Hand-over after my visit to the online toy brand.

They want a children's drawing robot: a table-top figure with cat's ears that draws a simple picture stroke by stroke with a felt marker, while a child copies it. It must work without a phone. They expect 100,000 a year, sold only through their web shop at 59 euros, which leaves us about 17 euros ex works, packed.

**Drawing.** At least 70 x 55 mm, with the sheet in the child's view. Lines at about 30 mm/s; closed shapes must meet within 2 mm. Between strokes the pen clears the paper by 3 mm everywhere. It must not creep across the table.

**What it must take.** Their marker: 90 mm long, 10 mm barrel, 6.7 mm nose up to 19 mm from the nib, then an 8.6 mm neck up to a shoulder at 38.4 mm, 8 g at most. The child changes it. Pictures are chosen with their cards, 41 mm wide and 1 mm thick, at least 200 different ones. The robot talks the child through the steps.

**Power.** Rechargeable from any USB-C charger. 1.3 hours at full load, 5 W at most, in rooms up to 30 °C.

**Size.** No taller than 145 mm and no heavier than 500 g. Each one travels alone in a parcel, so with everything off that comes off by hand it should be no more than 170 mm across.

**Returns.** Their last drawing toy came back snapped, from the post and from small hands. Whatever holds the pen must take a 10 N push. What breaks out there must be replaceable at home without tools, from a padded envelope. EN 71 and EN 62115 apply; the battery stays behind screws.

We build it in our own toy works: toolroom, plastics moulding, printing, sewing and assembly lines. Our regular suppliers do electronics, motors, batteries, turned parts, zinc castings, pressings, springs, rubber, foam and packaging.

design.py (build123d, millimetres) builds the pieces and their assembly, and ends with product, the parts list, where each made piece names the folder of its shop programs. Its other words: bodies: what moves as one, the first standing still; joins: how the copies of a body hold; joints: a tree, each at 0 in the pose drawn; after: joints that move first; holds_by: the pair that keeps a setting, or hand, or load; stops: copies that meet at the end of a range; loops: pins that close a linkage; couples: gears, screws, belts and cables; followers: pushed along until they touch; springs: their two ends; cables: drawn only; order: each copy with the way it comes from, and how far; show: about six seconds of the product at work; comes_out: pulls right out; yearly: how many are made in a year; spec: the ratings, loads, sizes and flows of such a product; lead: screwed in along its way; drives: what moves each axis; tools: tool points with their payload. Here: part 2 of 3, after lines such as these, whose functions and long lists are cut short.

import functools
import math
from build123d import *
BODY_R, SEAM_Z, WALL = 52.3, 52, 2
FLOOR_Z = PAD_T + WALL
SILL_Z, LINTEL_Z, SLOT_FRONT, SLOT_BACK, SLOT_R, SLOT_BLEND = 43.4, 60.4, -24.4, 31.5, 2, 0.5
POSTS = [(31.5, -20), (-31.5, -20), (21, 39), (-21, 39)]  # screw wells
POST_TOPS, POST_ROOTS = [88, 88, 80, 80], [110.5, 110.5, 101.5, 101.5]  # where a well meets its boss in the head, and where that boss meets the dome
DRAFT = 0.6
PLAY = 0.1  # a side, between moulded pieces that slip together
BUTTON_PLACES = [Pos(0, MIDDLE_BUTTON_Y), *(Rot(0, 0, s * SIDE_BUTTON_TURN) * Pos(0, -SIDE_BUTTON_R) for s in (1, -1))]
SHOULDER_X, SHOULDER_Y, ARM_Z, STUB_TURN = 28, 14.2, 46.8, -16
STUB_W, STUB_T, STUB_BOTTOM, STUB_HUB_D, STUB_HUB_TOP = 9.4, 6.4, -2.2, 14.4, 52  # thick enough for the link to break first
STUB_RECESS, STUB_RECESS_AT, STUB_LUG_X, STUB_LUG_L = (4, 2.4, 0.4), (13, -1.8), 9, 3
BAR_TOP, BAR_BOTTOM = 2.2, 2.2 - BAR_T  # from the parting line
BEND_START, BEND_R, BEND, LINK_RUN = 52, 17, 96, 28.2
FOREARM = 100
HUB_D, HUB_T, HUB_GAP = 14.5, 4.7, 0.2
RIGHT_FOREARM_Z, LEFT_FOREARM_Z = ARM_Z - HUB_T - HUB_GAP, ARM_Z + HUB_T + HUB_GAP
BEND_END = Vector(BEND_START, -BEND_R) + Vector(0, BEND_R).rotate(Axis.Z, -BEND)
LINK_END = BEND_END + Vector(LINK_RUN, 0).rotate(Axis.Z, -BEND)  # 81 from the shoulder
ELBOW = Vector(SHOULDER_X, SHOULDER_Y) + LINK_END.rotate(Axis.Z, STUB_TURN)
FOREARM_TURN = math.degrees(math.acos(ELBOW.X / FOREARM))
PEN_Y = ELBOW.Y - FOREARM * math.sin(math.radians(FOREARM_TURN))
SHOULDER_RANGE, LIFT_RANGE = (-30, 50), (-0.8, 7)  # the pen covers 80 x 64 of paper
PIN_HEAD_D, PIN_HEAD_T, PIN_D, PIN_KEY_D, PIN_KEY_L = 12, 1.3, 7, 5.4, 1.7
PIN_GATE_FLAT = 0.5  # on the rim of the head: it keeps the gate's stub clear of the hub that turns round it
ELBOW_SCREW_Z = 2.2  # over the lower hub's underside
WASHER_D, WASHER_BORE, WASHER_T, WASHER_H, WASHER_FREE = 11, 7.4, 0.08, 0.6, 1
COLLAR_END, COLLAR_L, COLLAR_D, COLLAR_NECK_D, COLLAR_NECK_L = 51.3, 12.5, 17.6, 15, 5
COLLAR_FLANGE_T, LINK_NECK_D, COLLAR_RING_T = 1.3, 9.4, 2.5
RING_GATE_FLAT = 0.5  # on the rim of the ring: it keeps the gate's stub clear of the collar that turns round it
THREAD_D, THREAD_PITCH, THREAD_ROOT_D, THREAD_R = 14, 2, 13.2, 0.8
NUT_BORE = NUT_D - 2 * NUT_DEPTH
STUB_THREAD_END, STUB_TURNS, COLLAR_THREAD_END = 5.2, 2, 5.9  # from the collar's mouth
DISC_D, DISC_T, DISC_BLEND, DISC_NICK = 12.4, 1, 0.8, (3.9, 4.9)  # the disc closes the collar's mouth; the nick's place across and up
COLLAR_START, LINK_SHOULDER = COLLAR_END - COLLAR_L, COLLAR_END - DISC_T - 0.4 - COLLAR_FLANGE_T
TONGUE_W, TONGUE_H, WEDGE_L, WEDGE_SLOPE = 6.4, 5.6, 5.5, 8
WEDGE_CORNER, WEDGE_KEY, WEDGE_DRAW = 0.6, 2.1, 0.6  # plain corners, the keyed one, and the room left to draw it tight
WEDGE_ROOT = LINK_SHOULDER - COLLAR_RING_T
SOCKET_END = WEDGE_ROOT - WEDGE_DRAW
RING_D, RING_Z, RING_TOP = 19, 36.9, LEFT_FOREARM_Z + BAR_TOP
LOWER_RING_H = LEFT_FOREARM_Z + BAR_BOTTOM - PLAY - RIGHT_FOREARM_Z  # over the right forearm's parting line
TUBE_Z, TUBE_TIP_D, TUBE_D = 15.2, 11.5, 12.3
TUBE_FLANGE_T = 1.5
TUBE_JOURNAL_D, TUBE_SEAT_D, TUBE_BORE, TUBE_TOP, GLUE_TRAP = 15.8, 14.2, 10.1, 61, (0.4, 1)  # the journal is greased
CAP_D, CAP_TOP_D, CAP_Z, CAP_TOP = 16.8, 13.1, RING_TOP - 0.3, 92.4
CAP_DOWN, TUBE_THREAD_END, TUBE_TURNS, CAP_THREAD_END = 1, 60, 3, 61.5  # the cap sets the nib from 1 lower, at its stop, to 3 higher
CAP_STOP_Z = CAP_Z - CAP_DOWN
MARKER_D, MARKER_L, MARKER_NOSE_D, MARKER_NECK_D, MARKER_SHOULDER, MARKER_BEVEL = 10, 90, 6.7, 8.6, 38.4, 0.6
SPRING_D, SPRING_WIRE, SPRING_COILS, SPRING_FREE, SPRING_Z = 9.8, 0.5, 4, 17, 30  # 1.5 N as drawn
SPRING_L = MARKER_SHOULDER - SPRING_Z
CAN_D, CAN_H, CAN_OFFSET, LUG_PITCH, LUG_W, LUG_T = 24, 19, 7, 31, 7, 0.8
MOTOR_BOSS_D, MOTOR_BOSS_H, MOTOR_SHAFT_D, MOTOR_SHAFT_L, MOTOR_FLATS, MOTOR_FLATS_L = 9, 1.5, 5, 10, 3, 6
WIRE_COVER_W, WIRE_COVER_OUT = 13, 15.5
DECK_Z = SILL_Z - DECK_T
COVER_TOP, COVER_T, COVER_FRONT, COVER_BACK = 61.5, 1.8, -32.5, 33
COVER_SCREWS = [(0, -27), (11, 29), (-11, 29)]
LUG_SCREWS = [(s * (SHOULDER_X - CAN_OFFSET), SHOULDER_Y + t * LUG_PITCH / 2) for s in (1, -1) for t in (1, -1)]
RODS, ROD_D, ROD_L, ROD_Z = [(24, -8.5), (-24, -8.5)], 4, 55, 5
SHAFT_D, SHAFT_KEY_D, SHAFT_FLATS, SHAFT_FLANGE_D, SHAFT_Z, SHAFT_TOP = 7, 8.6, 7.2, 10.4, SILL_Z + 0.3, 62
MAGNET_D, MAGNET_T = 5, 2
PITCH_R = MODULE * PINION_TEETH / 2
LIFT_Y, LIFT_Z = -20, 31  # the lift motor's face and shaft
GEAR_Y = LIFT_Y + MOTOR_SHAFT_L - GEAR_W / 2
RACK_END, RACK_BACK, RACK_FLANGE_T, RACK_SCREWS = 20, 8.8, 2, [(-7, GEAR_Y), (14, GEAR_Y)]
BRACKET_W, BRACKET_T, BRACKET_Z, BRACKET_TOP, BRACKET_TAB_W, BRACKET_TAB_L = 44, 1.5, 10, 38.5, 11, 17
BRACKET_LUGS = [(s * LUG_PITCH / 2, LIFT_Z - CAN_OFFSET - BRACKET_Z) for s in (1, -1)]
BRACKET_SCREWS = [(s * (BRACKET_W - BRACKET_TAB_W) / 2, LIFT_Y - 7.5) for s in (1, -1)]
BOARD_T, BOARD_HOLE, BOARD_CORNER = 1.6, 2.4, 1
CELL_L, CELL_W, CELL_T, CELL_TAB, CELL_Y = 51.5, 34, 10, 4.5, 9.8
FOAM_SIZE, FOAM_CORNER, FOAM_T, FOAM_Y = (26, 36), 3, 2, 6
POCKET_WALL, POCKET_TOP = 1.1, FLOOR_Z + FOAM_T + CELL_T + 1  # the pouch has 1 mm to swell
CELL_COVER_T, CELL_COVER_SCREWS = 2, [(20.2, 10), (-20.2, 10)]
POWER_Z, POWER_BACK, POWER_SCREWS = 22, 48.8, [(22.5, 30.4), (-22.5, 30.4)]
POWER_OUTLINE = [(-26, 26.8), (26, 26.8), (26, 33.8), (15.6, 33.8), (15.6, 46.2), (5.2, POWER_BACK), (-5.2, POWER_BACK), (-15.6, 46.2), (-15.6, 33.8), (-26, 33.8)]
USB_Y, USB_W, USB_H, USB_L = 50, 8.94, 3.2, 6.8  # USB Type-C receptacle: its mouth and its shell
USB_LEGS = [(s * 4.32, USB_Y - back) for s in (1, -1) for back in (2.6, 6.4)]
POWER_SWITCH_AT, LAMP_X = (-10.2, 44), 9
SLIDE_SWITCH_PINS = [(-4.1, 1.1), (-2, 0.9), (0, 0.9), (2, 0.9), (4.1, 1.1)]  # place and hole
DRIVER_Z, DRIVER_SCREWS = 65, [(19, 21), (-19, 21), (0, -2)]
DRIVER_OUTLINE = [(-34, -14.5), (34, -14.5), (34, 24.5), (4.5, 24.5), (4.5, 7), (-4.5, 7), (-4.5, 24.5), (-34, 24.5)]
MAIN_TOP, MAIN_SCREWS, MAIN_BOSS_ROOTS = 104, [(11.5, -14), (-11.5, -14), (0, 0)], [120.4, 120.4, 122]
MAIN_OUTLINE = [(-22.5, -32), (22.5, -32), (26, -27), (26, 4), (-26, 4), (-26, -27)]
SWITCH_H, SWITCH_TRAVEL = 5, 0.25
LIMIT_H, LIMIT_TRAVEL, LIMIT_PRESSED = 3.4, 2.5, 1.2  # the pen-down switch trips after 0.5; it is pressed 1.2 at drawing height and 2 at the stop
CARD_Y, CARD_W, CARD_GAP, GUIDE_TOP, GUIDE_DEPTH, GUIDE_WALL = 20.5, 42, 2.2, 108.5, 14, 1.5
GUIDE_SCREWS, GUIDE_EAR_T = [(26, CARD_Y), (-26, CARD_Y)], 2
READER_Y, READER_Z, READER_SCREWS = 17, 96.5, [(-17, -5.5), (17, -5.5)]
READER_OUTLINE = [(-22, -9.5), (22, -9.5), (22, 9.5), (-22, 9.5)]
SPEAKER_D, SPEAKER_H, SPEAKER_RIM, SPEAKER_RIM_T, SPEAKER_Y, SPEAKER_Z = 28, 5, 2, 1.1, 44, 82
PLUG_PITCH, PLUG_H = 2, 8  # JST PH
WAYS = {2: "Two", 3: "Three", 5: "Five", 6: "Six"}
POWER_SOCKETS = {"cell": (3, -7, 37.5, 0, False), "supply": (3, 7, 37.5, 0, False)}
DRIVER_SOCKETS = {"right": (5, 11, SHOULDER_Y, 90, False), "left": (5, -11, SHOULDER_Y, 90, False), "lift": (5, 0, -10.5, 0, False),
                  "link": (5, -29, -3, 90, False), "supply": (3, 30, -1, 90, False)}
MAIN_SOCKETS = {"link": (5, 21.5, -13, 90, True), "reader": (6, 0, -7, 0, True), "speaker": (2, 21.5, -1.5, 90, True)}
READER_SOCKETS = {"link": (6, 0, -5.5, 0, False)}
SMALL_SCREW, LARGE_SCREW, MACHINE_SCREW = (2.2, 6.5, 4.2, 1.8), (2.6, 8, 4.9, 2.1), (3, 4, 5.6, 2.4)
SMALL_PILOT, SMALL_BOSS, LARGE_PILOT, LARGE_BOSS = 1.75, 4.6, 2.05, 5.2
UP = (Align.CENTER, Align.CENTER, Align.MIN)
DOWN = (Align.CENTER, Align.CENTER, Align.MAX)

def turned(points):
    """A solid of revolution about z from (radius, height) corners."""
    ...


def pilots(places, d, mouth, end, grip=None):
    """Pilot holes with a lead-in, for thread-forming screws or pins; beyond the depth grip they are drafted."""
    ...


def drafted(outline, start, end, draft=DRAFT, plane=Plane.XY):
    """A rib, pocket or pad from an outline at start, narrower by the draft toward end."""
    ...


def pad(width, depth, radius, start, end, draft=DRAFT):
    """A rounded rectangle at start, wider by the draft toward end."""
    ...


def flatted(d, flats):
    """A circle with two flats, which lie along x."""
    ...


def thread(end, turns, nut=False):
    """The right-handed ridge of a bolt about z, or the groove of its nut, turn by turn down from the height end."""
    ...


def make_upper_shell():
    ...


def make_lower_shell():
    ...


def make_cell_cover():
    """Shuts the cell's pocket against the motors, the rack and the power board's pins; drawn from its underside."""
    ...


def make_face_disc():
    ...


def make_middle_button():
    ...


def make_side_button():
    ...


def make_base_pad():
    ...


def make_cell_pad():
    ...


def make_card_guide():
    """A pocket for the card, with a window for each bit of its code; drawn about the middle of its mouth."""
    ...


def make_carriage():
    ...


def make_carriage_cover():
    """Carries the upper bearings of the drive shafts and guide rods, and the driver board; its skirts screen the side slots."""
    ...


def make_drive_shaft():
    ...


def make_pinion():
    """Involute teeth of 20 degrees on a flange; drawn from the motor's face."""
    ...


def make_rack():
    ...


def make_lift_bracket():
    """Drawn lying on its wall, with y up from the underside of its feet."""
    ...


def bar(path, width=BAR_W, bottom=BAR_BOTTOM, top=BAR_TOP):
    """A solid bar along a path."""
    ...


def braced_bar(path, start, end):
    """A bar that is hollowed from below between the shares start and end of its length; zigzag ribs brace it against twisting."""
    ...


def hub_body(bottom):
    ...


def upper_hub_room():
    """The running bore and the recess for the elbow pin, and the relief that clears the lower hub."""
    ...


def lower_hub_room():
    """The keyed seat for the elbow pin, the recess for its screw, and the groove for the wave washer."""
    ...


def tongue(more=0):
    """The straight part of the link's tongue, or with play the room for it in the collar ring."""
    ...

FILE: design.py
def wedge(side, socket=False):
    """The wedge of a coupling, or the socket whose four flats it seats on. Its upper rear corner is cut off, so that a link fits one stub, one way up."""
    relief, length = (0.2, WEDGE_L + WEDGE_DRAW) if socket else (0, WEDGE_L)
    with BuildPart() as solid:
        for run in (0, length):
            less = run * math.tan(math.radians(WEDGE_SLOPE))
            w, h, corner, key = TONGUE_W / 2 - less, TONGUE_H / 2 - less, WEDGE_CORNER - relief, WEDGE_KEY - relief - less / 2
            corners = [(w, h - key), (w - key, h), (corner - w, h), (-w, h - corner), (-w, corner - h), (corner - w, -h), (w - corner, -h), (w, corner - h)]
            with BuildSketch(Plane.YZ.offset(WEDGE_ROOT - run)):
                Polygon(*[(side * y, z) for y, z in corners[::side]], align=None)
        loft(ruled=True)
    return solid.part


def stub(side):
    """A solid bar from the drive shaft to the coupling: side is 1 on the right and -1 on the left."""
    head, top, hub_top, root = COLLAR_START + 0.2, STUB_BOTTOM + STUB_T, STUB_HUB_TOP - ARM_Z, THREAD_ROOT_D / 2
    (recess_l, recess_w, recess_depth), (recess_x, recess_y) = STUB_RECESS, STUB_RECESS_AT
    with BuildPart() as arm:
        add(bar(Wire([Edge.make_line((0, 0), (head, 0))]), STUB_W, STUB_BOTTOM, top))
        add(turned([(0, STUB_BOTTOM), (STUB_HUB_D / 2 - 0.03, STUB_BOTTOM), (STUB_HUB_D / 2, 0), (STUB_HUB_D / 2 - 0.06, hub_top), (0, hub_top)]))
        add(Pos(STUB_LUG_X, 0) * pad(STUB_LUG_L, STUB_W + 0.2, 0.2, top, 0))
        add(Pos(recess_x, side * recess_y) * pad(recess_l, recess_w, 0.5, top - recess_depth, top, 10), mode=Mode.SUBTRACT)
        add(Rot(0, 90, 0) * turned([(0, head - 0.7), (root, head), (root, SOCKET_END - 0.6), (root - 0.6, SOCKET_END), (0, SOCKET_END)]))
        add([Pos(COLLAR_START, 0) * Rot(0, 90, 0) * turn for turn in thread(STUB_THREAD_END, STUB_TURNS)])
        add(wedge(side, socket=True), mode=Mode.SUBTRACT)
        add(drafted(flatted(SHAFT_KEY_D - 0.05, SHAFT_FLATS - 0.05), STUB_BOTTOM, hub_top, 0.5), mode=Mode.SUBTRACT)
    return arm.part


def make_right_stub():
    return stub(1)


def make_left_stub():
    return stub(-1)


def link(side, hub_bottom, hub_room):
    """A curved link: side is 1 on the right and -1 on the left."""
    flip = lambda point: Vector(point.X, side * point.Y)
    disc_start = COLLAR_END - DISC_T
    with BuildLine() as path:
        Line((disc_start, 0), (BEND_START, 0))
        TangentArc((BEND_START, 0), flip(BEND_END), tangent=(1, 0))
        Line(flip(BEND_END), flip(LINK_END))
    with BuildPart() as arm:
        add(braced_bar(path.wire(), 0.06, 0.86))
        add(Rot(0, 90, 0) * turned([(0, LINK_SHOULDER), (LINK_NECK_D / 2, LINK_SHOULDER), (LINK_NECK_D / 2, disc_start - 0.08), (DISC_D / 2, disc_start),
                                    (DISC_D / 2, COLLAR_END), (0, COLLAR_END + 0.2)]))
        fillet(arm.edges(Select.NEW).filter_by(lambda e: (e @ 0.5).X > COLLAR_END), DISC_BLEND)
        with Locations((COLLAR_END - DISC_T / 2, *DISC_NICK)):
            Box(DISC_T + 0.3, 1, 2, mode=Mode.SUBTRACT)
        add([tongue(), wedge(side)])
        add(Pos(flip(LINK_END)) * hub_body(hub_bottom))
        add(Pos(flip(LINK_END)) * hub_room, mode=Mode.SUBTRACT)
    return arm.part


def make_right_link():
    return link(1, BAR_TOP - HUB_T, upper_hub_room())


def make_left_link():
    return link(-1, BAR_BOTTOM, lower_hub_room())


def make_collar():
    """Drawn along z from its threaded end. Unscrewed, its flange pushes on the link's disc and frees the wedge."""
    r, neck, bore, step = COLLAR_D / 2, COLLAR_NECK_D / 2, DISC_D / 2 + PLAY, COLLAR_L - COLLAR_NECK_L
    flange, eye = LINK_SHOULDER - COLLAR_START, LINK_NECK_D / 2 + 2 * PLAY
    with BuildPart() as collar:
        add(turned([(THREAD_D / 2 + 0.2, 0), (r, 0), (r - 0.1, step - 1), (neck, step), (neck - 0.15, COLLAR_L), (bore + 0.03, COLLAR_L), (bore, flange + COLLAR_FLANGE_T),
                    (eye, flange + COLLAR_FLANGE_T), (eye + 0.03, flange), (bore + 0.03, flange), (NUT_BORE / 2, step - 0.3), (NUT_BORE / 2, 0.5)]))
        fillet([e for e in collar.edges().filter_by(GeomType.CIRCLE) if e.radius > neck - 0.2], 0.5)
        add(thread(COLLAR_THREAD_END, STUB_TURNS + 2, nut=True), mode=Mode.SUBTRACT)
    return collar.part


def make_collar_ring():
    """Cemented on the tongue, it keeps the collar on the link and takes its pull; drawn along z from the root of the wedge."""
    with BuildPart() as ring:
        add(turned([(0, 0), (DISC_D / 2 - 0.05, 0), (DISC_D / 2, COLLAR_RING_T), (0, COLLAR_RING_T)]))
        with Locations((DISC_D / 2 - RING_GATE_FLAT, 0)):
            Box(RING_GATE_FLAT, DISC_D, COLLAR_RING_T, align=(Align.MIN, Align.CENTER, Align.MIN), mode=Mode.SUBTRACT)
        add(Pos(0, 0, -WEDGE_ROOT) * Rot(0, -90, 0) * tongue(PLAY / 2), mode=Mode.SUBTRACT)
    return ring.part


def forearm(hub_bottom, hub_room, ring_top, ring_room):
    """Drawn from its elbow along +x to the ring round the pen."""
    r = RING_D / 2
    with BuildPart() as arm:
        add(braced_bar(Wire([Edge.make_line((0, 0), (FOREARM, 0))]), 0.09, 0.89))
        add(hub_body(hub_bottom))
        add(Pos(FOREARM, 0) * turned([(0, BAR_BOTTOM), (r - 0.04, BAR_BOTTOM), (r, 0), (r - ring_top * math.tan(math.radians(DRAFT)), ring_top), (0, ring_top)]))
        add([hub_room, Pos(FOREARM, 0) * turned([(0, BAR_BOTTOM), *ring_room, (0, ring_top)])], mode=Mode.SUBTRACT)
    return arm.part


def make_right_forearm():
    bore = TUBE_JOURNAL_D / 2 + PLAY
    return forearm(BAR_BOTTOM, lower_hub_room(), LOWER_RING_H, [(bore + 0.35, BAR_BOTTOM), (bore + 0.09, BAR_BOTTOM + 0.3), (bore, LOWER_RING_H)])


def make_left_forearm():
    """Its ring is cemented on the pen tube, from above; the cap's rim runs in the recess."""
    bore, recess, floor = TUBE_SEAT_D / 2 + 0.05, CAP_D / 2 + PLAY, CAP_STOP_Z - LEFT_FOREARM_Z
    room = [(bore + 0.2, BAR_BOTTOM), (bore, BAR_BOTTOM + 0.2), (bore, floor), (recess, floor), (recess, BAR_TOP)]
    return forearm(BAR_TOP - HUB_T, upper_hub_room(), BAR_TOP, room)


def make_elbow_pin():
    """Drawn from the top of the lower hub."""
    top = HUB_GAP + HUB_T
    with BuildPart() as pin:
        add(turned([(0, 0), (PIN_D / 2 - 0.2, 0), (PIN_D / 2 - 0.03, 0.2), (PIN_D / 2, top - PIN_HEAD_T), (PIN_HEAD_D / 2, top - PIN_HEAD_T),
                    (PIN_HEAD_D / 2, top - 0.2), (PIN_HEAD_D / 2 - 0.2, top), (0, top)]))
        with Locations((PIN_HEAD_D / 2 - PIN_GATE_FLAT, 0, top)):
            Box(PIN_GATE_FLAT, PIN_HEAD_D, PIN_HEAD_T, align=(Align.MIN, Align.CENTER, Align.MAX), mode=Mode.SUBTRACT)
        extrude(flatted(PIN_KEY_D, PIN_KEY_D - 1), amount=-PIN_KEY_L)
        add(pilots([(0, 0)], SMALL_PILOT, -PIN_KEY_L, top - 1.1), mode=Mode.SUBTRACT)
    return pin.part


def make_pen_tube():
    """From below: nose, flange, journal, a flat shoulder with a trap for stray cement, seat, thread. The spring's last coil sticks in the bore."""
    flange, shoulder, (trap_depth, trap_w) = RING_Z + TUBE_FLANGE_T, LEFT_FOREARM_Z + BAR_BOTTOM, GLUE_TRAP
    neck, nose, seat, root, grip = MARKER_NECK_D / 2 + PLAY, MARKER_NOSE_D / 2 + PLAY, TUBE_SEAT_D / 2, THREAD_ROOT_D / 2, SPRING_D / 2 - 0.02
    with BuildPart() as tube:
        add(turned([(nose, TUBE_Z), (TUBE_TIP_D / 2, TUBE_Z + 0.1), (TUBE_D / 2, RING_Z), (RING_D / 2, RING_Z + 0.1), (RING_D / 2, flange),
                    (TUBE_JOURNAL_D / 2 + 0.09, flange), (TUBE_JOURNAL_D / 2, shoulder), (seat - trap_depth, shoulder), (seat - trap_depth, shoulder + trap_w),
                    (seat, shoulder + trap_w + trap_depth), (seat, CAP_STOP_Z - 0.4), (root, CAP_STOP_Z), (root, TUBE_TOP - 0.2), (root - 0.2, TUBE_TOP),
                    (TUBE_BORE / 2 + 0.27, TUBE_TOP), (TUBE_BORE / 2, SPRING_Z + 1), (grip, SPRING_Z + SPRING_WIRE), (grip, SPRING_Z),
                    (neck + 0.12, SPRING_Z), (neck, TUBE_Z + 1.5), (nose, TUBE_Z + 1.5)]))
        rims = tube.edges().filter_by(GeomType.CIRCLE)
        fillet([rims.sort_by(Axis.Z)[1], rims.group_by(SortBy.RADIUS)[-1].sort_by(Axis.Z)[0]], 0.7)
        add(thread(TUBE_THREAD_END, TUBE_TURNS))
    return tube.part


def make_pen_cap():
    """A cone in its top centres the marker's tail."""
    ceiling, tail = CAP_TOP - 1.4, MARKER_D / 2 - MARKER_BEVEL
    with BuildPart() as cap:
        add(turned([(THREAD_D / 2 + 0.2, CAP_Z), (CAP_D / 2, CAP_Z), (CAP_TOP_D / 2, CAP_TOP - 0.9), (CAP_TOP_D / 2 - 0.9, CAP_TOP), (0, CAP_TOP), (0, ceiling),
                    (tail - 0.1, ceiling), (tail, MARKER_L), (tail + 0.9, MARKER_L - 0.9), (NUT_BORE / 2 - 0.04, CAP_THREAD_END + 1.2), (NUT_BORE / 2 + 0.04, CAP_Z + 0.5)]))
        add(thread(CAP_THREAD_END, TUBE_TURNS + 2, nut=True), mode=Mode.SUBTRACT)
    return cap.part


def make_pen_spring():
    with BuildPart() as spring:
        with BuildSketch():
            Circle(SPRING_D / 2)
            Circle(SPRING_D / 2 - SPRING_WIRE, mode=Mode.SUBTRACT)
        extrude(amount=SPRING_L)
    return spring.part


# ---------------------------------------------------------------- boards

def socket_pins(ways, x, y, turn, under):
    return [Vector(x, y) + Vector((k - (ways - 1) / 2) * PLUG_PITCH, 0).rotate(Axis.Z, turn) for k in range(ways)]


def board(corners, screws, sockets, holes=()):
    with BuildPart() as bare:
        with BuildSketch() as outline:
            Polygon(*corners, align=None)
            fillet(outline.vertices(), BOARD_CORNER)
            with Locations(*screws):
                Circle(BOARD_HOLE / 2, mode=Mode.SUBTRACT)
            with Locations(*[pin for socket in sockets.values() for pin in socket_pins(*socket)]):
                Circle(0.375, mode=Mode.SUBTRACT)
            for at, d in holes:
                with Locations(at):
                    Circle(d / 2, mode=Mode.SUBTRACT)
        extrude(amount=BOARD_T)
    return bare.part


def make_power_board():
    x, y = POWER_SWITCH_AT
    with BuildPart() as bare:
        add(board(POWER_OUTLINE, POWER_SCREWS, POWER_SOCKETS, [((x + pin, y), d) for pin, d in SLIDE_SWITCH_PINS]))
        with BuildSketch():
            with Locations(*USB_LEGS):
                SlotOverall(1.2, 0.6, rotation=90)
        extrude(amount=BOARD_T, mode=Mode.SUBTRACT)
    return bare.part


def make_driver_board():
    return board(DRIVER_OUTLINE, DRIVER_SCREWS, DRIVER_SOCKETS)


def make_main_board():
    return board(MAIN_OUTLINE, MAIN_SCREWS, MAIN_SOCKETS)


def make_reader_board():
    return board(READER_OUTLINE, READER_SCREWS, READER_SOCKETS)


# ---------------------------------------------------------------- bought parts

def screw(d, length, head_d, head_h, point):
    with BuildPart() as pan_head:
        add(turned([(0, -length), (d / 2 - point * 0.5, -length), (d / 2, point - length), (d / 2, 0), (head_d / 2, 0), (head_d / 2, head_h), (0, head_h)]))
        fillet(pan_head.edges().group_by(Axis.Z)[-1], head_h / 2)
        with Locations((0, 0, head_h)):
            for turn in (0, 90):
                Box(d, d / 4, head_h, rotation=(0, 0, turn), mode=Mode.SUBTRACT)
    return pan_head.part


def make_small_screw():
    return screw(*SMALL_SCREW, 1.7)


def make_large_screw():
    return screw(*LARGE_SCREW, 2)


def make_machine_screw():
    return screw(*MACHINE_SCREW, 0.4)


def make_guide_rod():
    with BuildPart() as rod:
        Cylinder(ROD_D / 2, ROD_L, align=UP)
        chamfer(rod.edges().filter_by(GeomType.CIRCLE), 0.3)
        with Locations(*[(0, 0, z) for z in range(2, 11)]):  # the knurl, as rings
            Torus(ROD_D / 2 + 0.05, 0.17, mode=Mode.SUBTRACT)
    return rod.part


def make_wave_washer():
    """Three waves, at its working height."""
    wave = (WASHER_H - WASHER_T) / 2
    rims = [Edge.make_spline([Vector(d / 2, 0, wave + wave * math.cos(math.radians(3 * turn))).rotate(Axis.Z, turn) for turn in range(0, 360, 10)], periodic=True)
            for d in (WASHER_BORE, WASHER_D)]
    with BuildPart() as washer:
        extrude(Face.make_surface_from_curves(*rims), amount=WASHER_T, dir=(0, 0, 1))
    return washer.part


def make_magnet():
    with BuildPart() as magnet:
        Cylinder(MAGNET_D / 2, MAGNET_T, align=UP)
        chamfer(magnet.edges().filter_by(GeomType.CIRCLE), 0.15)
    return magnet.part


def make_marker():
    shoulder, nose, neck, barrel = MARKER_SHOULDER, MARKER_NOSE_D / 2, MARKER_NECK_D / 2, MARKER_D / 2
    with BuildPart() as marker:
        add(turned([(0, 0), (0.95, 0), (1.3, 4), (1.3, 5.7), (2.2, 5.7), (2.2, 11.1), (nose, 12.7), (nose, 19), (neck, 20), (neck, shoulder),
                    (barrel, shoulder), (barrel, MARKER_L - MARKER_BEVEL), (barrel - MARKER_BEVEL, MARKER_L), (0, MARKER_L)]))
        fillet(marker.edges().group_by(Axis.Z)[0], 0.8)
    return marker.part


def make_stepper():
    with BuildPart() as motor:
        with Locations((0, -CAN_OFFSET)):
            Cylinder(CAN_D / 2, CAN_H, align=DOWN)
        fillet(motor.edges().group_by(Axis.Z)[0], 0.8)
        with BuildSketch():
            with Locations((0, -CAN_OFFSET)):
                SlotOverall(LUG_PITCH + LUG_W, LUG_W)
                with GridLocations(LUG_PITCH, 1, 2, 1):
                    Circle(1.6, mode=Mode.SUBTRACT)
        extrude(amount=-LUG_T)
        Cylinder(MOTOR_BOSS_D / 2, MOTOR_BOSS_H, align=UP)
        Cylinder(MOTOR_SHAFT_D / 2 + 0.05, 12, mode=Mode.SUBTRACT)  # the output bush
    return motor.part


def make_stepper_cover():
    with BuildPart() as cover:
        with Locations((0, -CAN_OFFSET - WIRE_COVER_OUT, 1 - CAN_H)):
            Box(WIRE_COVER_W, WIRE_COVER_OUT, CAN_H - 2.5, align=(Align.CENTER, Align.MIN, Align.MIN))
        fillet(cover.edges().filter_by(Axis.Z), 1)
        with Locations((0, -CAN_OFFSET)):
            Cylinder(CAN_D / 2, CAN_H, align=DOWN, mode=Mode.SUBTRACT)
    return cover.part


def make_stepper_shaft():
    with BuildPart() as shaft:
        add(turned([(0, -5.5), (MOTOR_SHAFT_D / 2, -5.5), (MOTOR_SHAFT_D / 2, MOTOR_SHAFT_L - MOTOR_FLATS_L), (0, MOTOR_SHAFT_L - MOTOR_FLATS_L)]))
        extrude(Plane.XY.offset(MOTOR_SHAFT_L) * flatted(MOTOR_SHAFT_D, MOTOR_FLATS), amount=-MOTOR_FLATS_L)
        chamfer(shaft.edges().group_by(Axis.Z)[-1], 0.3)
    return shaft.part


def make_cell():
    with BuildPart() as cell:
        with Locations((0, -CELL_TAB / 2)):
            Box(CELL_W, CELL_L - CELL_TAB, CELL_T, align=UP)
        fillet(cell.edges().filter_by(Axis.Y), 3)
        fillet(cell.faces().sort_by(Axis.Y)[0].edges(), 1.2)
    return cell.part


def make_cell_protection():
    with BuildPart() as protection:
        with Locations((0, (CELL_L - CELL_TAB) / 2, CELL_T / 2)):
            Box(CELL_W - 1.5, CELL_TAB, 3.6)
        fillet(protection.faces().sort_by(Axis.Y)[-1].edges(), 0.5)
    return protection.part


def make_speaker():
    r, inner = SPEAKER_D / 2, SPEAKER_D / 2 - SPEAKER_RIM
    with BuildPart() as frame:
        add(turned([(0, -SPEAKER_H), (6.75, -SPEAKER_H), (6.75, -3.1), (11.2, -3.1), (inner - 0.3, -SPEAKER_RIM_T), (r, -SPEAKER_RIM_T), (r, 0), (inner, 0), (inner, -0.6),
                    (inner - 0.8, -0.6), (10.8, -2.6), (0, -2.6)]))
        with Locations((0, 0, -2.85)):
            with PolarLocations(8.9, 6):
                Cylinder(1.1, 0.5, mode=Mode.SUBTRACT)
        with Locations((0, -8.9, -3.1)):
            Box(5, 3.6, 0.6, align=DOWN)  # solder tags
    return frame.part


def make_speaker_cone():
    inner = SPEAKER_D / 2 - SPEAKER_RIM
    return turned([(0, -1), (4.8, -2.1), (9.5, -0.6), (inner, -0.6), (inner, -0.35), (9.5, -0.35), (4.8, -1.85), (0, -0.75)])


def make_tactile_switch():
    with BuildPart() as body:
        Box(6, 6, 3.5, align=UP)
        with GridLocations(7.5, 4.5, 2, 2):
            Box(1.5, 0.7, 0.3, align=UP)
        with Locations((0, 0, 2.7 - SWITCH_TRAVEL)):
            Cylinder(1.85, 2, align=UP, mode=Mode.SUBTRACT)
    return body.part


def make_tactile_plunger():
    return turned([(0, 2.7), (1.75, 2.7), (1.75, SWITCH_H - 0.15), (1.6, SWITCH_H), (0, SWITCH_H)])


def make_limit_switch():
    with BuildPart() as body:
        Box(4.6, 3.8, LIMIT_H, align=UP)
        with GridLocations(5.6, 1, 2, 1):
            Box(1, 1, 0.3, align=UP)
        with Locations((0, 0, 0.3)):
            Cylinder(1, LIMIT_H, align=UP, mode=Mode.SUBTRACT)
    return body.part


def make_limit_plunger():
    tip, foot = DRIVER_Z - ROD_Z - ROD_L, 0.3 + LIMIT_TRAVEL - LIMIT_PRESSED
    return turned([(0, foot), (0.9, foot), (0.9, tip - 0.3), (0.6, tip), (0, tip)])


def make_power_switch():
    with BuildPart() as body:
        Box(8.6, 4.5, 4.4, align=UP)
        with Locations((0, 2.25, 2.2)):
            Box(4, 2, 1.7, mode=Mode.SUBTRACT)
        with Locations(*[(x, 0) for x, _ in SLIDE_SWITCH_PINS]):
            Box(0.35, 0.6, 3, align=DOWN)
    return body.part


def make_power_switch_lever():
    with BuildPart() as lever:
        with Locations((-1, 1.3, 2.2)):
            Box(2, 6.95, 1.5, align=(Align.CENTER, Align.MIN, Align.CENTER))
    return lever.part


def make_usb_socket():
    """USB Type-C, power only; drawn from its mouth."""
    with BuildPart() as socket:
        with BuildSketch(Plane.XZ):
            with Locations((0, USB_H / 2)):
                RectangleRounded(USB_W, USB_H, 1.3)
        extrude(amount=USB_L)
        with BuildSketch(Plane.XZ):
            with Locations((0, USB_H / 2)):
                RectangleRounded(8.34, 2.56, 1)
                Rectangle(6.69, 0.7, mode=Mode.SUBTRACT)
        extrude(amount=6.2, mode=Mode.SUBTRACT)
    return socket.part


def plug_housing(ways, less=0):
    """A JST PHR plug with its key, as it sits in its header; or, less the header's grip, the room for it."""
    length = (ways - 1) * PLUG_PITCH
    with BuildPart() as housing:
        with Locations((0, -0.55, 1.5)):
            Box(length + 2.9 - less, 3.3 - less, PLUG_H - 1.5, align=UP)
        with Locations((0, 1.3, 2)):
            Box(length + 0.6, 0.8, PLUG_H - 2, align=UP)
        with Locations((0, -0.55, PLUG_H)):
            Box(length + 3.8, 4.5, 1, align=DOWN)
        with GridLocations(PLUG_PITCH, 1, ways, 1):
            Box(0.5, 0.5, 5, align=UP, mode=Mode.SUBTRACT)
    return housing.part


def socket(ways):
    """A JST PH header, about the middle of its pins."""
    with BuildPart() as header:
        with Locations((0, -0.55)):
            Box((ways - 1) * PLUG_PITCH + 3.9, 4.5, 6, align=UP)
        add(plug_housing(ways, less=0.04), mode=Mode.SUBTRACT)
        with GridLocations(PLUG_PITCH, 1, ways, 1):
            Box(0.5, 0.5, 3, align=DOWN)
    return header.part


def make_socket_2():
    return socket(2)


def make_socket_3():
    return socket(3)


def make_socket_5():
    return socket(5)


def make_socket_6():
    return socket(6)


def make_plug_2():
    return plug_housing(2)


def make_plug_3():
    return plug_housing(3)


def make_plug_5():
    return plug_housing(5)


def make_plug_6():
    return plug_housing(6)


# ---------------------------------------------------------------- places

FLIP = Rot(180, 0, 0)
SHOULDERS = [Location((SHOULDER_X, SHOULDER_Y), STUB_TURN), Location((-SHOULDER_X, SHOULDER_Y), 180 - STUB_TURN)]  # right, left
ARMS = [place * Pos(0, 0, ARM_Z) for place in SHOULDERS]
RIGHT_FOREARM = Pos(ELBOW.X, ELBOW.Y, RIGHT_FOREARM_Z) * Rot(0, 0, 180 + FOREARM_TURN)
LEFT_FOREARM = Pos(-ELBOW.X, ELBOW.Y, LEFT_FOREARM_Z) * Rot(0, 0, -FOREARM_TURN)
LOWER_HUBS = [RIGHT_FOREARM, ARMS[1] * Pos(LINK_END.X, -LINK_END.Y)]
LIFT_MOTOR = Pos(0, LIFT_Y, LIFT_Z) * Rot(-90, 0, 0) * Rot(0, 0, 180)
MOTORS = [Pos(s * SHOULDER_X, SHOULDER_Y, DECK_Z) * Rot(0, 0, -90 * s) for s in (1, -1)] + [LIFT_MOTOR]
MOTOR_SHAFTS = [place * Pos(0, 0, DECK_Z) for place in SHOULDERS] + [LIFT_MOTOR]
BRACKET = Pos(0, LIFT_Y + BRACKET_T, BRACKET_Z) * Rot(90, 0, 0)
POWER_BOARD, DRIVER_BOARD, MAIN_BOARD = Pos(0, 0, POWER_Z), Pos(0, 0, DRIVER_Z), Pos(0, 0, MAIN_TOP - BOARD_T)
READER_BOARD = Pos(0, READER_Y, READER_Z) * Rot(90, 0, 0)
SPEAKER = Pos(0, SPEAKER_Y, SPEAKER_Z) * Rot(-90, 0, 0)
CELL = Pos(0, CELL_Y, FLOOR_Z + FOAM_T)
LIMIT_SWITCH = Pos(*RODS[0], DRIVER_Z) * FLIP
POWER_SWITCH = Pos(*POWER_SWITCH_AT, POWER_Z + BOARD_T)
TACTILE_SWITCHES = [Pos(place.position.X, place.position.Y, MAIN_TOP) for place in BUTTON_PLACES]


def seated(board_place, ways, x, y, turn, under):
    return board_place * Pos(x, y, 0 if under else BOARD_T) * Rot(0, 0, turn) * (FLIP if under else Rot(0, 0, 0))


def screws_at(places, z, upward=False):
    return [Pos(x, y, z) * (FLIP if upward else Rot(0, 0, 0)) for x, y in places]


SOCKETS = {(board_name, name): (socket_at[0], seated(place, *socket_at))
           for board_name, place, sockets in (("power", POWER_BOARD, POWER_SOCKETS), ("driver", DRIVER_BOARD, DRIVER_SOCKETS), ("main", MAIN_BOARD, MAIN_SOCKETS), ("reader", READER_BOARD, READER_SOCKETS))
           for name, socket_at in sockets.items()}

if __name__ == "__main__":
    side_button, collar, drive_shaft, elbow_pin = make_side_button(), make_collar(), make_drive_shaft(), make_elbow_pin()
    collar_ring, wave_washer = make_collar_ring(), make_wave_washer()
    stepper, stepper_cover, stepper_shaft, guide_rod, magnet = make_stepper(), make_stepper_cover(), make_stepper_shaft(), make_guide_rod(), make_magnet()
    small_screw, large_screw, machine_screw = make_small_screw(), make_large_screw(), make_machine_screw()
    tactile_switch, tactile_plunger = make_tactile_switch(), make_tactile_plunger()
    socket_2, socket_3, socket_5, socket_6 = make_socket_2(), make_socket_3(), make_socket_5(), make_socket_6()
    plug_2, plug_3, plug_5, plug_6 = make_plug_2(), make_plug_3(), make_plug_5(), make_plug_6()
    assembly = Compound(children=[
        Location() * make_lower_shell(),  # Lower shell-1
        Location() * make_upper_shell(),  # Upper shell-1
        Location() * make_base_pad(),  # Base pad-1
        Location() * make_face_disc(),  # Face disc-1
        BUTTON_PLACES[0] * make_middle_button(),  # Middle button-1
        *[place * side_button for place in BUTTON_PLACES[1:]],  # Side button
        *[Pos(x, y, top - WALL) * FLIP * large_screw for (x, y), top in zip(POSTS, POST_TOPS)],  # Shell screw
        *[Pos(x, y, ROD_Z) * guide_rod for x, y in RODS],  # Guide rod
        BRACKET * make_lift_bracket(),  # Lift bracket-1
        *[place * large_screw for place in screws_at(BRACKET_SCREWS, BRACKET_Z + BRACKET_T)],  # Bracket screw
        *[place * stepper for place in MOTORS],  # Stepper
        *[place * stepper_cover for place in MOTORS],  # Stepper wire cover
        *[place * stepper_shaft for place in MOTOR_SHAFTS],  # Stepper shaft
        *[BRACKET * Pos(x, y, BRACKET_T + LUG_T) * machine_screw for x, y in BRACKET_LUGS],  # Lift motor screw
        *[place * large_screw for place in screws_at(LUG_SCREWS, DECK_Z - LUG_T, True)],  # Shoulder motor screw
        LIFT_MOTOR * make_pinion(),  # Pinion-1
        Pos(0, GEAR_Y) * make_rack(),  # Rack-1
        *[place * small_screw for place in screws_at(RACK_SCREWS, SILL_Z + RACK_FLANGE_T)],  # Rack screw
        Location() * make_carriage(),  # Carriage-1
        Location() * make_carriage_cover(),  # Carriage cover-1
        *[place * small_screw for place in screws_at(COVER_SCREWS, COVER_TOP)],  # Cover screw
        *[place * drive_shaft for place in SHOULDERS],  # Drive shaft

        *[place * Pos(0, 0, SHAFT_TOP - MAGNET_T) * magnet for place in SHOULDERS],  # Sensor magnet
        ARMS[0] * make_right_stub(),  # Right stub-1
        ARMS[1] * make_left_stub(),  # Left stub-1
        *[place * Pos(COLLAR_START, 0) * Rot(0, 90, 0) * collar for place in ARMS],  # Collar
        *[place * Pos(WEDGE_ROOT, 0) * Rot(0, 90, 0) * collar_ring for place in ARMS],  # Collar ring
        ARMS[0] * make_right_link(),  # Right link-1
        ARMS[1] * make_left_link(),  # Left link-1
        RIGHT_FOREARM * make_right_forearm(),  # Right forearm-1
        LEFT_FOREARM * make_left_forearm(),  # Left forearm-1
        *[place * Pos(0, 0, BAR_TOP) * elbow_pin for place in LOWER_HUBS],  # Elbow pin
        *[place * Pos(0, 0, BAR_TOP + HUB_GAP - WASHER_H) * wave_washer for place in LOWER_HUBS],  # Elbow wave washer
        *[place * Pos(0, 0, BAR_BOTTOM + ELBOW_SCREW_Z) * FLIP * small_screw for place in LOWER_HUBS],  # Elbow screw
        Pos(0, PEN_Y) * make_pen_tube(),  # Pen tube-1
        Pos(0, PEN_Y) * make_pen_cap(),  # Pen cap-1
        Pos(0, PEN_Y, SPRING_Z) * make_pen_spring(),  # Pen spring-1
        Pos(0, PEN_Y) * make_marker(),  # Marker-1
        Pos(0, FOAM_Y, FLOOR_Z) * make_cell_pad(),  # Cell pad-1
        CELL * make_cell(),  # Cell-1
        CELL * make_cell_protection(),  # Cell protection-1
        Pos(0, 0, POCKET_TOP) * make_cell_cover(),  # Cell cover-1
        *[place * small_screw for place in screws_at(CELL_COVER_SCREWS, POCKET_TOP + CELL_COVER_T)],  # Cell cover screw
        POWER_BOARD * make_power_board(),  # Power board-1
        DRIVER_BOARD * make_driver_board(),  # Driver board-1
        MAIN_BOARD * make_main_board(),  # Main board-1
        READER_BOARD * make_reader_board(),  # Reader board-1
        *[place * small_screw for place in screws_at(POWER_SCREWS, POWER_Z + BOARD_T)],  # Power board screw
        *[place * small_screw for place in screws_at(DRIVER_SCREWS, DRIVER_Z + BOARD_T)],  # Driver board screw
        *[place * small_screw for place in screws_at(MAIN_SCREWS, MAIN_TOP - BOARD_T, True)],  # Main board screw
        *[READER_BOARD * place * small_screw for place in screws_at(READER_SCREWS, BOARD_T)],  # Reader board screw
        Pos(0, CARD_Y, GUIDE_TOP) * make_card_guide(),  # Card guide-1
        *[place * small_screw for place in screws_at(GUIDE_SCREWS, GUIDE_TOP - GUIDE_EAR_T, True)],  # Card guide screw
        SPEAKER * make_speaker(),  # Speaker-1
        SPEAKER * make_speaker_cone(),  # Speaker cone-1
        *[place * tactile_switch for place in TACTILE_SWITCHES],  # Tactile switch
        *[place * tactile_plunger for place in TACTILE_SWITCHES],  # Tactile switch plunger
        LIMIT_SWITCH * make_limit_switch(),  # Limit switch-1
        LIMIT_SWITCH * make_limit_plunger(),  # Limit switch plunger-1
        POWER_SWITCH * make_power_switch(),  # Power switch-1
        POWER_SWITCH * make_power_switch_lever(),  # Power switch lever-1
        Pos(0, USB_Y, POWER_Z + BOARD_T) * make_usb_socket(),  # USB socket-1
        *[place * socket_2 for ways, place in SOCKETS.values() if ways == 2],  # Two-way socket
        *[place * socket_3 for ways, place in SOCKETS.values() if ways == 3],  # Three-way socket
        *[place * socket_5 for ways, place in SOCKETS.values() if ways == 5],  # Five-way socket
        *[place * socket_6 for ways, place in SOCKETS.values() if ways == 6],  # Six-way socket
        *[place * plug_2 for ways, place in SOCKETS.values() if ways == 2],  # Two-way plug
        *[place * plug_3 for ways, place in SOCKETS.values() if ways == 3],  # Three-way plug
        *[place * plug_5 for ways, place in SOCKETS.values() if ways == 5],  # Five-way plug
        *[place * plug_6 for ways, place in SOCKETS.values() if ways == 6],  # Six-way plug
    ])


def copies(name, count, first=1):
    return [f"{name}-{k}" for k in range(first, first + count)]


def made(name, material, finish, **more):
    return {name: {"folder": name.lower().replace(" ", "_"), "material": material, "finish": finish, **more}}


def bought(name, what, material, finish, grams, **more):
    return {name: {"bought": what, "material": material, "finish": finish, "grams": grams, **more}}


def socket_copy(board_name, name, half="socket"):
    ways = SOCKETS[board_name, name][0]
    number = [key for key, (n, _) in SOCKETS.items() if n == ways].index((board_name, name)) + 1
    return f"{WAYS[ways]}-way {half}-{number}"


def sockets_on(board_name, half="socket"):
    return [socket_copy(*key, half) for key in SOCKETS if key[0] == board_name]


def plug(body, board_name, name, way):
    """Where a cable leaves (way 1) or enters (way -1) a plug."""
    place = SOCKETS[board_name, name][1] * Pos(0, 0, PLUG_H)
    return [body, place.position, place.z_axis.direction * way, place.x_axis.direction * PLUG_PITCH]


def motor_lead(body, place):
    end = place * Pos(0, -CAN_OFFSET - WIRE_COVER_OUT, -CAN_H / 2)
    return [body, end.position, -end.y_axis.direction, end.x_axis.direction * 1.2]


def lead(colours, d, points):
    """A flat lead, core by core. Its end points also give the step from one terminal to the next; it twists evenly, so that pin 1 meets pin 1."""
    first, last, ways = Vector(points[0][3]), Vector(points[-1][3]), [Vector(point[2]) for point in points]
    across = [first.normalized()]
    for heading, way in zip(ways, ways[1:]):
        turn = heading.cross(way)
        across.append(across[-1].rotate(Axis((0, 0, 0), turn), heading.get_angle(way)) if turn.length > 0.01 else across[-1])
    twist = math.degrees(math.atan2(across[-1].cross(last).dot(ways[-1]), across[-1].dot(last))) / (len(points) - 1)
    steps = [first, *[across[k].rotate(Axis((0, 0, 0), ways[k]), k * twist) * (d + 0.05) for k in range(1, len(points) - 1)], last]
    return [{"d": d, "finish": f"{colour} pvc",
             "through": [[body, list(Vector(at) + step * (k - (len(colours) - 1) / 2)), list(way)] for (body, at, way, *_), step in zip(points, steps)]}
            for k, colour in enumerate(colours)]


def put(names, way, travel=20):
    return {"put": names if isinstance(names, list) else [names], "from": list(way), "travel": travel}


def motor(k):
    return [f"Stepper-{k}", f"Stepper wire cover-{k}", f"Stepper shaft-{k}"]


def hinge(name, on, moves, at, axis=(0, 0, 1), **more):
    return {"name": name, "type": "hinge", "on": on, "moves": moves, "at": list(at), "axis": list(axis), **more}


def slide(name, on, moves, at, axis, stroke, **more):
    return {"name": name, "type": "slide", "on": on, "moves": moves, "at": list(at), "axis": list(axis), "range": list(stroke), **more}


def pen_at(x, y):
    """The shoulder angles that put the pen over a point of the paper, elbows out."""
    angles = {}
    for name, side in (("right shoulder", 1), ("left shoulder", -1)):
        reach = Vector(side * x - SHOULDER_X, y - SHOULDER_Y)
        spread = math.acos((reach.length ** 2 + LINK_END.length ** 2 - FOREARM ** 2) / (2 * reach.length * LINK_END.length))
        angles[name] = round(math.degrees(math.atan2(reach.Y, reach.X) + spread - math.atan2(LINK_END.Y, LINK_END.X)) - STUB_TURN, 1)
    return angles


def arm_steps(k, side):
    """The collar and its ring go over the link's tongue; then the link is offered to the stub, and three turns of the collar alone draw it home."""
    out = ARMS[k - 1].x_axis.direction
    return [{"group": f"{side} link", "steps": [{"put": [f"{side.title()} link-1"]}, put(f"Collar-{k}", -out), put(f"Collar ring-{k}", -out)]}, put(f"@{side} link", out)]


ABOVE, BELOW, FRONT, BEHIND = (0, 0, 1), (0, 0, -1), (0, -1, 0), (0, 1, 0)
WHITE, GREY = "#f4f4f4 plastic", "#a3a3a3 plastic"
STEPPER_NAME = "geared stepper motor 24BYJ48, 3.7 V 20 ohm, 1:64, can 24 mm, shaft 5 mm"
CELL_NAME = "lithium polymer pouch cell 103450, 3.7 V, 1800 mAh, with protection board, 10k NTC thermistor on the pouch, three leads"
SPEAKER_NAME = "small loudspeaker 28 x 5, 8 ohm, 0.5 W"
TACTILE_NAME = "tactile switch 6 x 6 x 5, surface mount, 3.5 N"
LIMIT_NAME = "detector switch 4.6 x 3.8 x 6.2, surface mount, 0.3 N, 2.5 mm travel, trips at 0.5"
SLIDE_NAME = "slide switch SK-12D07VG6, 2 positions, side lever 6 long, 12 V 0.1 A"
MOTOR_TORQUE, MOTOR_STALL, MOTOR_SPEED = 0.03, 0.045, 80  # N m, N m, degrees a second
MOTOR_CORES = ["red", "orange", "yellow", "pink", "blue"]
STUBS = ["Right stub-1", "Left stub-1"]
BUTTONS = {"start": "Middle button-1", "right": "Side button-1", "left": "Side button-2"}
DRAWING = [(-35, -125), (0, -148), (35, -125), (35, -80), (-35, -80), (-35, -125)]

product = {
    "name": "Children's drawing robot",
    "yearly": 100000,
    "pieces": {
        **made("Upper shell", "ABS", WHITE), **made("Lower shell", "ABS", GREY), **made("Face disc", "PC", "#050505 plastic"),
        **made("Middle button", "ABS", WHITE), **made("Side button", "ABS", WHITE),
        **made("Base pad", "rubber", "black rubber"), **made("Cell pad", "foam", "black foam"), **made("Cell cover", "ABS", GREY), **made("Card guide", "ABS", "black plastic"),
        **made("Carriage", "ABS", GREY), **made("Carriage cover", "ABS", GREY), **made("Lift bracket", "steel DC01", "zinc steel"),
        **made("Rack", "acetal (POM)", WHITE), **made("Pinion", "PA6", "#e8e2cf plastic"), **made("Drive shaft", "PA6", "#303030 plastic"),
        **made("Right stub", "ABS", WHITE), **made("Left stub", "ABS", WHITE), **made("Collar", "acetal (POM)", GREY),
        **made("Collar ring", "ABS", WHITE), **made("Right link", "ABS", WHITE), **made("Left link", "ABS", WHITE), **made("Right forearm", "ABS", WHITE), **made("Left forearm", "ABS", WHITE),
        **made("Elbow pin", "acetal (POM)", WHITE), **made("Pen tube", "ABS", WHITE), **made("Pen cap", "PP", WHITE), **made("Pen spring", "stainless steel 304", "steel"),
        **made("Power board", "FR4", "green"), **made("Driver board", "FR4", "green"), **made("Main board", "FR4", "green"), **made("Reader board", "FR4", "green"),
        **bought("Stepper", STEPPER_NAME, "zinc steel", "zinc steel", 27),
        **bought("Stepper wire cover", STEPPER_NAME, "abs", "blue plastic", 1),
        **bought("Stepper shaft", STEPPER_NAME, "brass", "brass", 2),
        **bought("Marker", "felt marker 90 x 10", "PP", "#151515 plastic", 6),
        **bought("Cell", CELL_NAME, "foil pouch, lithium polymer", "silver foil", 34),
        **bought("Cell protection", CELL_NAME, "circuit board under polyimide tape", "yellow tape", 0.85),
        **bought("Speaker", SPEAKER_NAME, "zinc steel", "zinc steel", 5.3),
        **bought("Speaker cone", SPEAKER_NAME, "polyester film", "black", 0.16, flexible=True),
        **bought("Tactile switch", TACTILE_NAME, "pa6", "black plastic", 0.25),
        **bought("Tactile switch plunger", TACTILE_NAME, "pom", "grey plastic", 0.03),
        **bought("Limit switch", LIMIT_NAME, "pa6", "black plastic", 0.1),
        **bought("Limit switch plunger", LIMIT_NAME, "pom", "white plastic", 0.01),
        **bought("Power switch", SLIDE_NAME, "zinc steel", "zinc steel", 0.37),
        **bought("Power switch lever", SLIDE_NAME, "pom", "black plastic", 0.04),
        **bought("USB socket", "USB Type-C receptacle, 6 pins, 5 V 3 A", "stainless steel", "steel", 0.6),
        **{f"{word}-way socket": {"bought": f"JST PH header B{n}B-PH-K, {n} pins, 2 A", "material": "pa6", "finish": "white plastic", "grams": round(0.06 * n, 2)} for n, word in WAYS.items()},
        **{f"{word}-way plug": {"bought": f"JST PH keyed plug PHR-{n}, with contacts, 2 A", "material": "pa6", "finish": "white plastic", "grams": round(0.04 * n, 2)} for n, word in WAYS.items()},
        **bought("Guide rod", f"ground steel shaft {ROD_D} x {ROD_L}, knurled for 11 at one end, greased with silicone grease", "steel", "steel", 5.4),
        **bought("Elbow wave washer", f"wave spring washer {WASHER_BORE} x {WASHER_D} x {WASHER_T}, free height {WASHER_FREE}, 3 N at {WASHER_H}", "spring steel", "bright steel", 0.03, flexible=True),
        **bought("Sensor magnet", f"neodymium disc magnet {MAGNET_D} x {MAGNET_T}, N35, diametrically magnetised", "neodymium", "chrome", 0.3),
        "Lift motor screw": {"bought": "ISO7045 M3x4"},
        **{f"{name} screw": {"bought": "TAPPING 2.6x8"} for name in ("Shell", "Bracket", "Shoulder motor")},
        **{f"{name} screw": {"bought": "TAPPING 2.2x6.5"} for name in ("Rack", "Cover", "Cell cover", "Elbow", "Power board", "Driver board", "Main board", "Reader board", "Card guide")},
    },
    "bodies": {
        "body": ["Lower shell-1"],
        "carriage": ["Carriage-1", "Carriage cover-1", "Rack-1", "Driver board-1", "Limit switch-1", *copies("Stepper", 2), *copies("Stepper wire cover", 2), *sockets_on("driver"),
                     *sockets_on("driver", "plug"), *copies("Shoulder motor screw", 4), *copies("Rack screw", 2), *copies("Cover screw", 3), *copies("Driver board screw", 3)],
        "pinion": ["Pinion-1", "Stepper shaft-3"],
        "right upper arm": ["Right stub-1", "Stepper shaft-1", "Drive shaft-1", "Sensor magnet-1", "Collar-1", "Collar ring-1", "Right link-1"],
        "left upper arm": ["Left stub-1", "Stepper shaft-2", "Drive shaft-2", "Sensor magnet-2", "Collar-2", "Collar ring-2", "Left link-1", "Elbow pin-2", "Elbow wave washer-2", "Elbow screw-2"],
        "right forearm": ["Right forearm-1", "Elbow pin-1", "Elbow wave washer-1", "Elbow screw-1"],
        "left forearm": ["Left forearm-1", "Pen tube-1", "Pen spring-1"],
        "pen cap": ["Pen cap-1"],
        "marker": ["Marker-1"],
        **{f"{name} button": [key, f"Tactile switch plunger-{k}"] for k, (name, key) in enumerate(BUTTONS.items(), 1)},
        "limit plunger": ["Limit switch plunger-1"],
        "power lever": ["Power switch lever-1"],
    },
    "joins": [
        ["Base pad-1", "Lower shell-1", "glue"], ["Cell pad-1", "Lower shell-1", "glue"], ["Cell-1", "Cell pad-1", "glue"], ["Cell protection-1", "Cell-1", "glue"],  # all four by adhesive tape
        ["Face disc-1", "Upper shell-1", "glue"], ["Speaker-1", "Upper shell-1", "glue"], ["Pen tube-1", "Left forearm-1", "glue"],
        ["Collar ring-1", "Right link-1", "glue"], ["Collar ring-2", "Left link-1", "glue"],
        ["Pinion-1", "Stepper shaft-3", "press"],
        *[[rod, "Lower shell-1", "press"] for rod in copies("Guide rod", 2)],
        *[[f"Drive shaft-{k}", other, "press"] for k, arm in enumerate(STUBS, 1) for other in (f"Stepper shaft-{k}", arm)],
        *[[f"Sensor magnet-{k}", f"Drive shaft-{k}", "glue"] for k in (1, 2)],
        *[[socket_copy(*key), f"{key[0].title()} board-1", "solder"] for key in SOCKETS],
        *[[socket_copy(*key, "plug"), socket_copy(*key), "press"] for key in SOCKETS],
        *[[switch, "Main board-1", "solder"] for switch in copies("Tactile switch", 3)],
        *[[key, f"Tactile switch plunger-{k}", "rests"] for k, key in enumerate(BUTTONS.values(), 1)],
        ["Limit switch-1", "Driver board-1", "solder"], ["Power switch-1", "Power board-1", "solder"], ["USB socket-1", "Power board-1", "solder"],
    ],
    "joints": [
        slide("lift", "body", "carriage", (*RODS[0], DECK_Z), ABOVE, LIFT_RANGE),
        hinge("lift motor", "body", "pinion", (0, GEAR_Y, LIFT_Z), FRONT),
        # The controller also limits the two shoulders together, to keep the pen off the body and the forearms out of line
        hinge("right shoulder", "carriage", "right upper arm", ARMS[0].position, ABOVE, range=SHOULDER_RANGE),
        hinge("left shoulder", "carriage", "left upper arm", ARMS[1].position, BELOW, range=SHOULDER_RANGE),
        hinge("right elbow", "right upper arm", "right forearm", RIGHT_FOREARM.position, ABOVE),
        hinge("left elbow", "left upper arm", "left forearm", LEFT_FOREARM.position, BELOW),
        {"name": "pen height", "type": "screw", "on": "left forearm", "moves": "pen cap", "at": [0, PEN_Y, CAP_Z], "axis": list(ABOVE), "pitch": THREAD_PITCH,
         "range": [360 * (z - CAP_Z) / THREAD_PITCH for z in (CAP_STOP_Z, TUBE_TOP + 0.5)], "after": {"lift": LIFT_RANGE[1]}, "comes_out": True, "holds_by": ["Pen cap-1", "Pen tube-1"]},
        slide("marker", "left forearm", "marker", (0, PEN_Y, MARKER_SHOULDER), ABOVE, (-CAP_DOWN, TUBE_TOP), comes_out=True),
        *[slide(f"{name} button", "body", f"{name} button", place.position, BELOW, (0, SWITCH_TRAVEL)) for name, place in zip(BUTTONS, TACTILE_SWITCHES)],
        slide("limit plunger", "carriage", "limit plunger", LIMIT_SWITCH.position, ABOVE, (-LIMIT_PRESSED, LIMIT_TRAVEL - LIMIT_PRESSED)),
        slide("power switch", "body", "power lever", POWER_SWITCH.position, (1, 0, 0), (0, 2)),
    ],
    "loops": [{"between": ["right forearm", "left forearm"], "at": [0, PEN_Y, ARM_Z], "axis": [0, 0, 1]}],
    "couples": [{"follows": "lift motor", "drive": "lift", "ratio": math.degrees(1 / PITCH_R), "between": ["Pinion-1", "Rack-1"]}],
    "followers": [{"joint": "limit plunger", "between": ["Limit switch plunger-1", "Guide rod-1"], "toward": -1},
                  {"joint": "marker", "between": ["Marker-1", "Pen cap-1"], "toward": 1}],
    "springs": [{"copy": "Pen spring-1", "from": ["left forearm", [0, PEN_Y, SPRING_Z]], "to": ["marker", [0, PEN_Y, MARKER_SHOULDER]]}],
    "stops": [{"joint": "lift", "at": LIFT_RANGE[0], "between": ["Carriage-1", "Lower shell-1"]},
              {"joint": "lift", "at": LIFT_RANGE[1], "between": ["Carriage cover-1", "Upper shell-1"]},
              {"joint": "pen height", "at": -360 * CAP_DOWN / THREAD_PITCH, "between": ["Pen cap-1", "Left forearm-1"]}],
    "drives": [  # the torque is that at drawing speed, and the speed that with the pen up
        {"joint": "lift", "by": ["Stepper-3", "Stepper shaft-3"], "rated": 1000 * MOTOR_TORQUE / PITCH_R, "peak": 1000 * MOTOR_STALL / PITCH_R, "speed": round(math.radians(MOTOR_SPEED) * PITCH_R)},
        *[{"joint": f"{side} shoulder", "by": [f"Stepper-{k}", f"Stepper shaft-{k}"], "rated": MOTOR_TORQUE, "peak": MOTOR_STALL, "speed": MOTOR_SPEED} for k, side in ((1, "right"), (2, "left"))],
    ],
    "tools": [{"on": "Marker-1", "at": [0, PEN_Y, 0], "payload_kg": 0.008}],
    # Rails: USB-C 5 V 0.3 A to the charger; the cell, 3.7 V 1.8 A, through the power switch's MOSFETs and a slack loop to the driver board (1.4 A),
    #   and on through the service loop to the main board (0.25 A); 3.3 V 0.1 A from a regulator on each of these two for the logic.
    # Shoulder and lift motors, 0.37 A each at most: four low-side MOSFETs each on the driver board, and a five-core lead.
    #   They are half-stepped, and their coils are off at rest, when the gear trains hold: 2 W in the mean while it draws.
    # Shoulder angles: two Hall sensors under the driver board, read by I2C. Pen down: the limit switch under the driver board.
    # Cell temperature: the thermistor on the pouch, by the third core of the cell's lead to the charger, and of the supply lead to the driver board, which rests the motors over 50 C.
    # Card code: eight reflective sensors on the reader board, by six cores to the main board's converter. Speaker: the main board's amplifier, by two cores.
    # The buttons sit on the main board. The power switch cuts every drive, and so does a charger that is plugged in. Left idle, the controllers switch all sensors off and sleep.
    "cables": [
        *lead(["red", "black", "yellow"], 1.2, [
            ["body", (0, CELL_Y + CELL_L / 2, FLOOR_Z + FOAM_T + CELL_T / 2), BEHIND, (2, 0, 0)], ["body", (0, 40.5, 14.8), ABOVE], ["body", (0, 35.8, 19.5), FRONT], ["body", (0, 27, 19.5), FRONT],
            ["body", (0, 22.5, 24), ABOVE], ["body", (-1.5, 23, 31.5), ABOVE], ["body", (-4.5, 30.5, 37.5), BEHIND], plug("body", "power", "cell", -1)]),
        *lead(["red", "black", "yellow"], 1.1, [
            plug("body", "power", "supply", 1), ["body", (7, 37.5, 62), ABOVE], ["body", (16, 29, 79), (0.7, -0.7, 0)], ["body", (27, 18, 79), FRONT],
            ["carriage", (30, 5, 81), FRONT], plug("carriage", "driver", "supply", -1)]),
        *lead(["red", "black", "white", "green", "black"], 0.9, [  # the service loop, 140 long: the head lies beside the base while it is plugged in
            plug("body", "main", "link", 1), ["body", (15, -14, 90), (-1, 0, 0)], ["body", (-14, -14, 90), (-1, 0, 0)], ["body", (-22, -2, 86), BEHIND], ["body", (-25, 20, 82), BEHIND],
            ["body", (-32.5, 28, 82), (-1, 0, 0)], ["body", (-40, 18, 82), FRONT], ["carriage", (-41, 3, 82), FRONT], ["carriage", (-35, -3, 82), (1, 0, 0)], plug("carriage", "driver", "link", -1)]),
        *lead(["red", "white", "green", "blue", "yellow", "black"], 0.9, [plug("body", "reader", "link", 1), ["body", (0, -2, 89.5), FRONT], plug("body", "main", "reader", -1)]),
        *lead(["red", "black"], 0.9, [
            ["body", (0, SPEAKER_Y - 3.7, SPEAKER_Z + 8.9), FRONT, (3, 0, 0)], ["body", (14, 32, 90), (1, 0, 0)], ["body", (28, 20, 89.5), FRONT], ["body", (25, 5, 89), FRONT],
            plug("body", "main", "speaker", -1)]),
        *[core for s, side, place in zip((1, -1), ("right", "left"), MOTORS) for core in lead(MOTOR_CORES, 0.9, [
            motor_lead("carriage", place), ["carriage", (s * 1.5, SHOULDER_Y, 36), ABOVE], ["carriage", (s * 1.5, SHOULDER_Y, 74.5), ABOVE],
            ["carriage", (s * 6.2, SHOULDER_Y, 78.8), (s, 0, 0)], plug("carriage", "driver", side, -1)])],
        *lead(MOTOR_CORES, 0.9, [
            motor_lead("body", LIFT_MOTOR), ["body", (0, -33, 5.4), FRONT], ["body", (0, -42, 13.5), ABOVE], ["body", (0, -42, DECK_Z), ABOVE], ["body", (0, -38, 56), ABOVE],
            ["body", (0, -36.5, 74), ABOVE], ["carriage", (0, -22, 81), BEHIND], plug("carriage", "driver", "lift", -1)]),
    ],
    "order": [
        {"put": ["Lower shell-1"]}, put("Base pad-1", BELOW), put(copies("Guide rod", 2), ABOVE, 60), put("Cell pad-1", ABOVE, 90), put(["Cell-1", "Cell protection-1"], ABOVE, 90),
        put("Cell cover-1", ABOVE, 75), put(copies("Cell cover screw", 2), ABOVE, 50),
        {"group": "power board", "steps": [{"put": ["Power board-1"]}, put([*sockets_on("power"), "USB socket-1"], ABOVE), put(["Power switch-1", "Power switch lever-1"], ABOVE)]},
        {"put": ["@power board"], "path": [[0, -0.5, 0.05], [0, -14, 0], [0, 0, 70]]}, put(copies("Power board screw", 2), ABOVE, 50),
        {"group": "lift drive", "steps": [{"put": ["Lift bracket-1"]}, put(motor(3), FRONT), put(copies("Lift motor screw", 2), FRONT), put("Pinion-1", BEHIND)]},
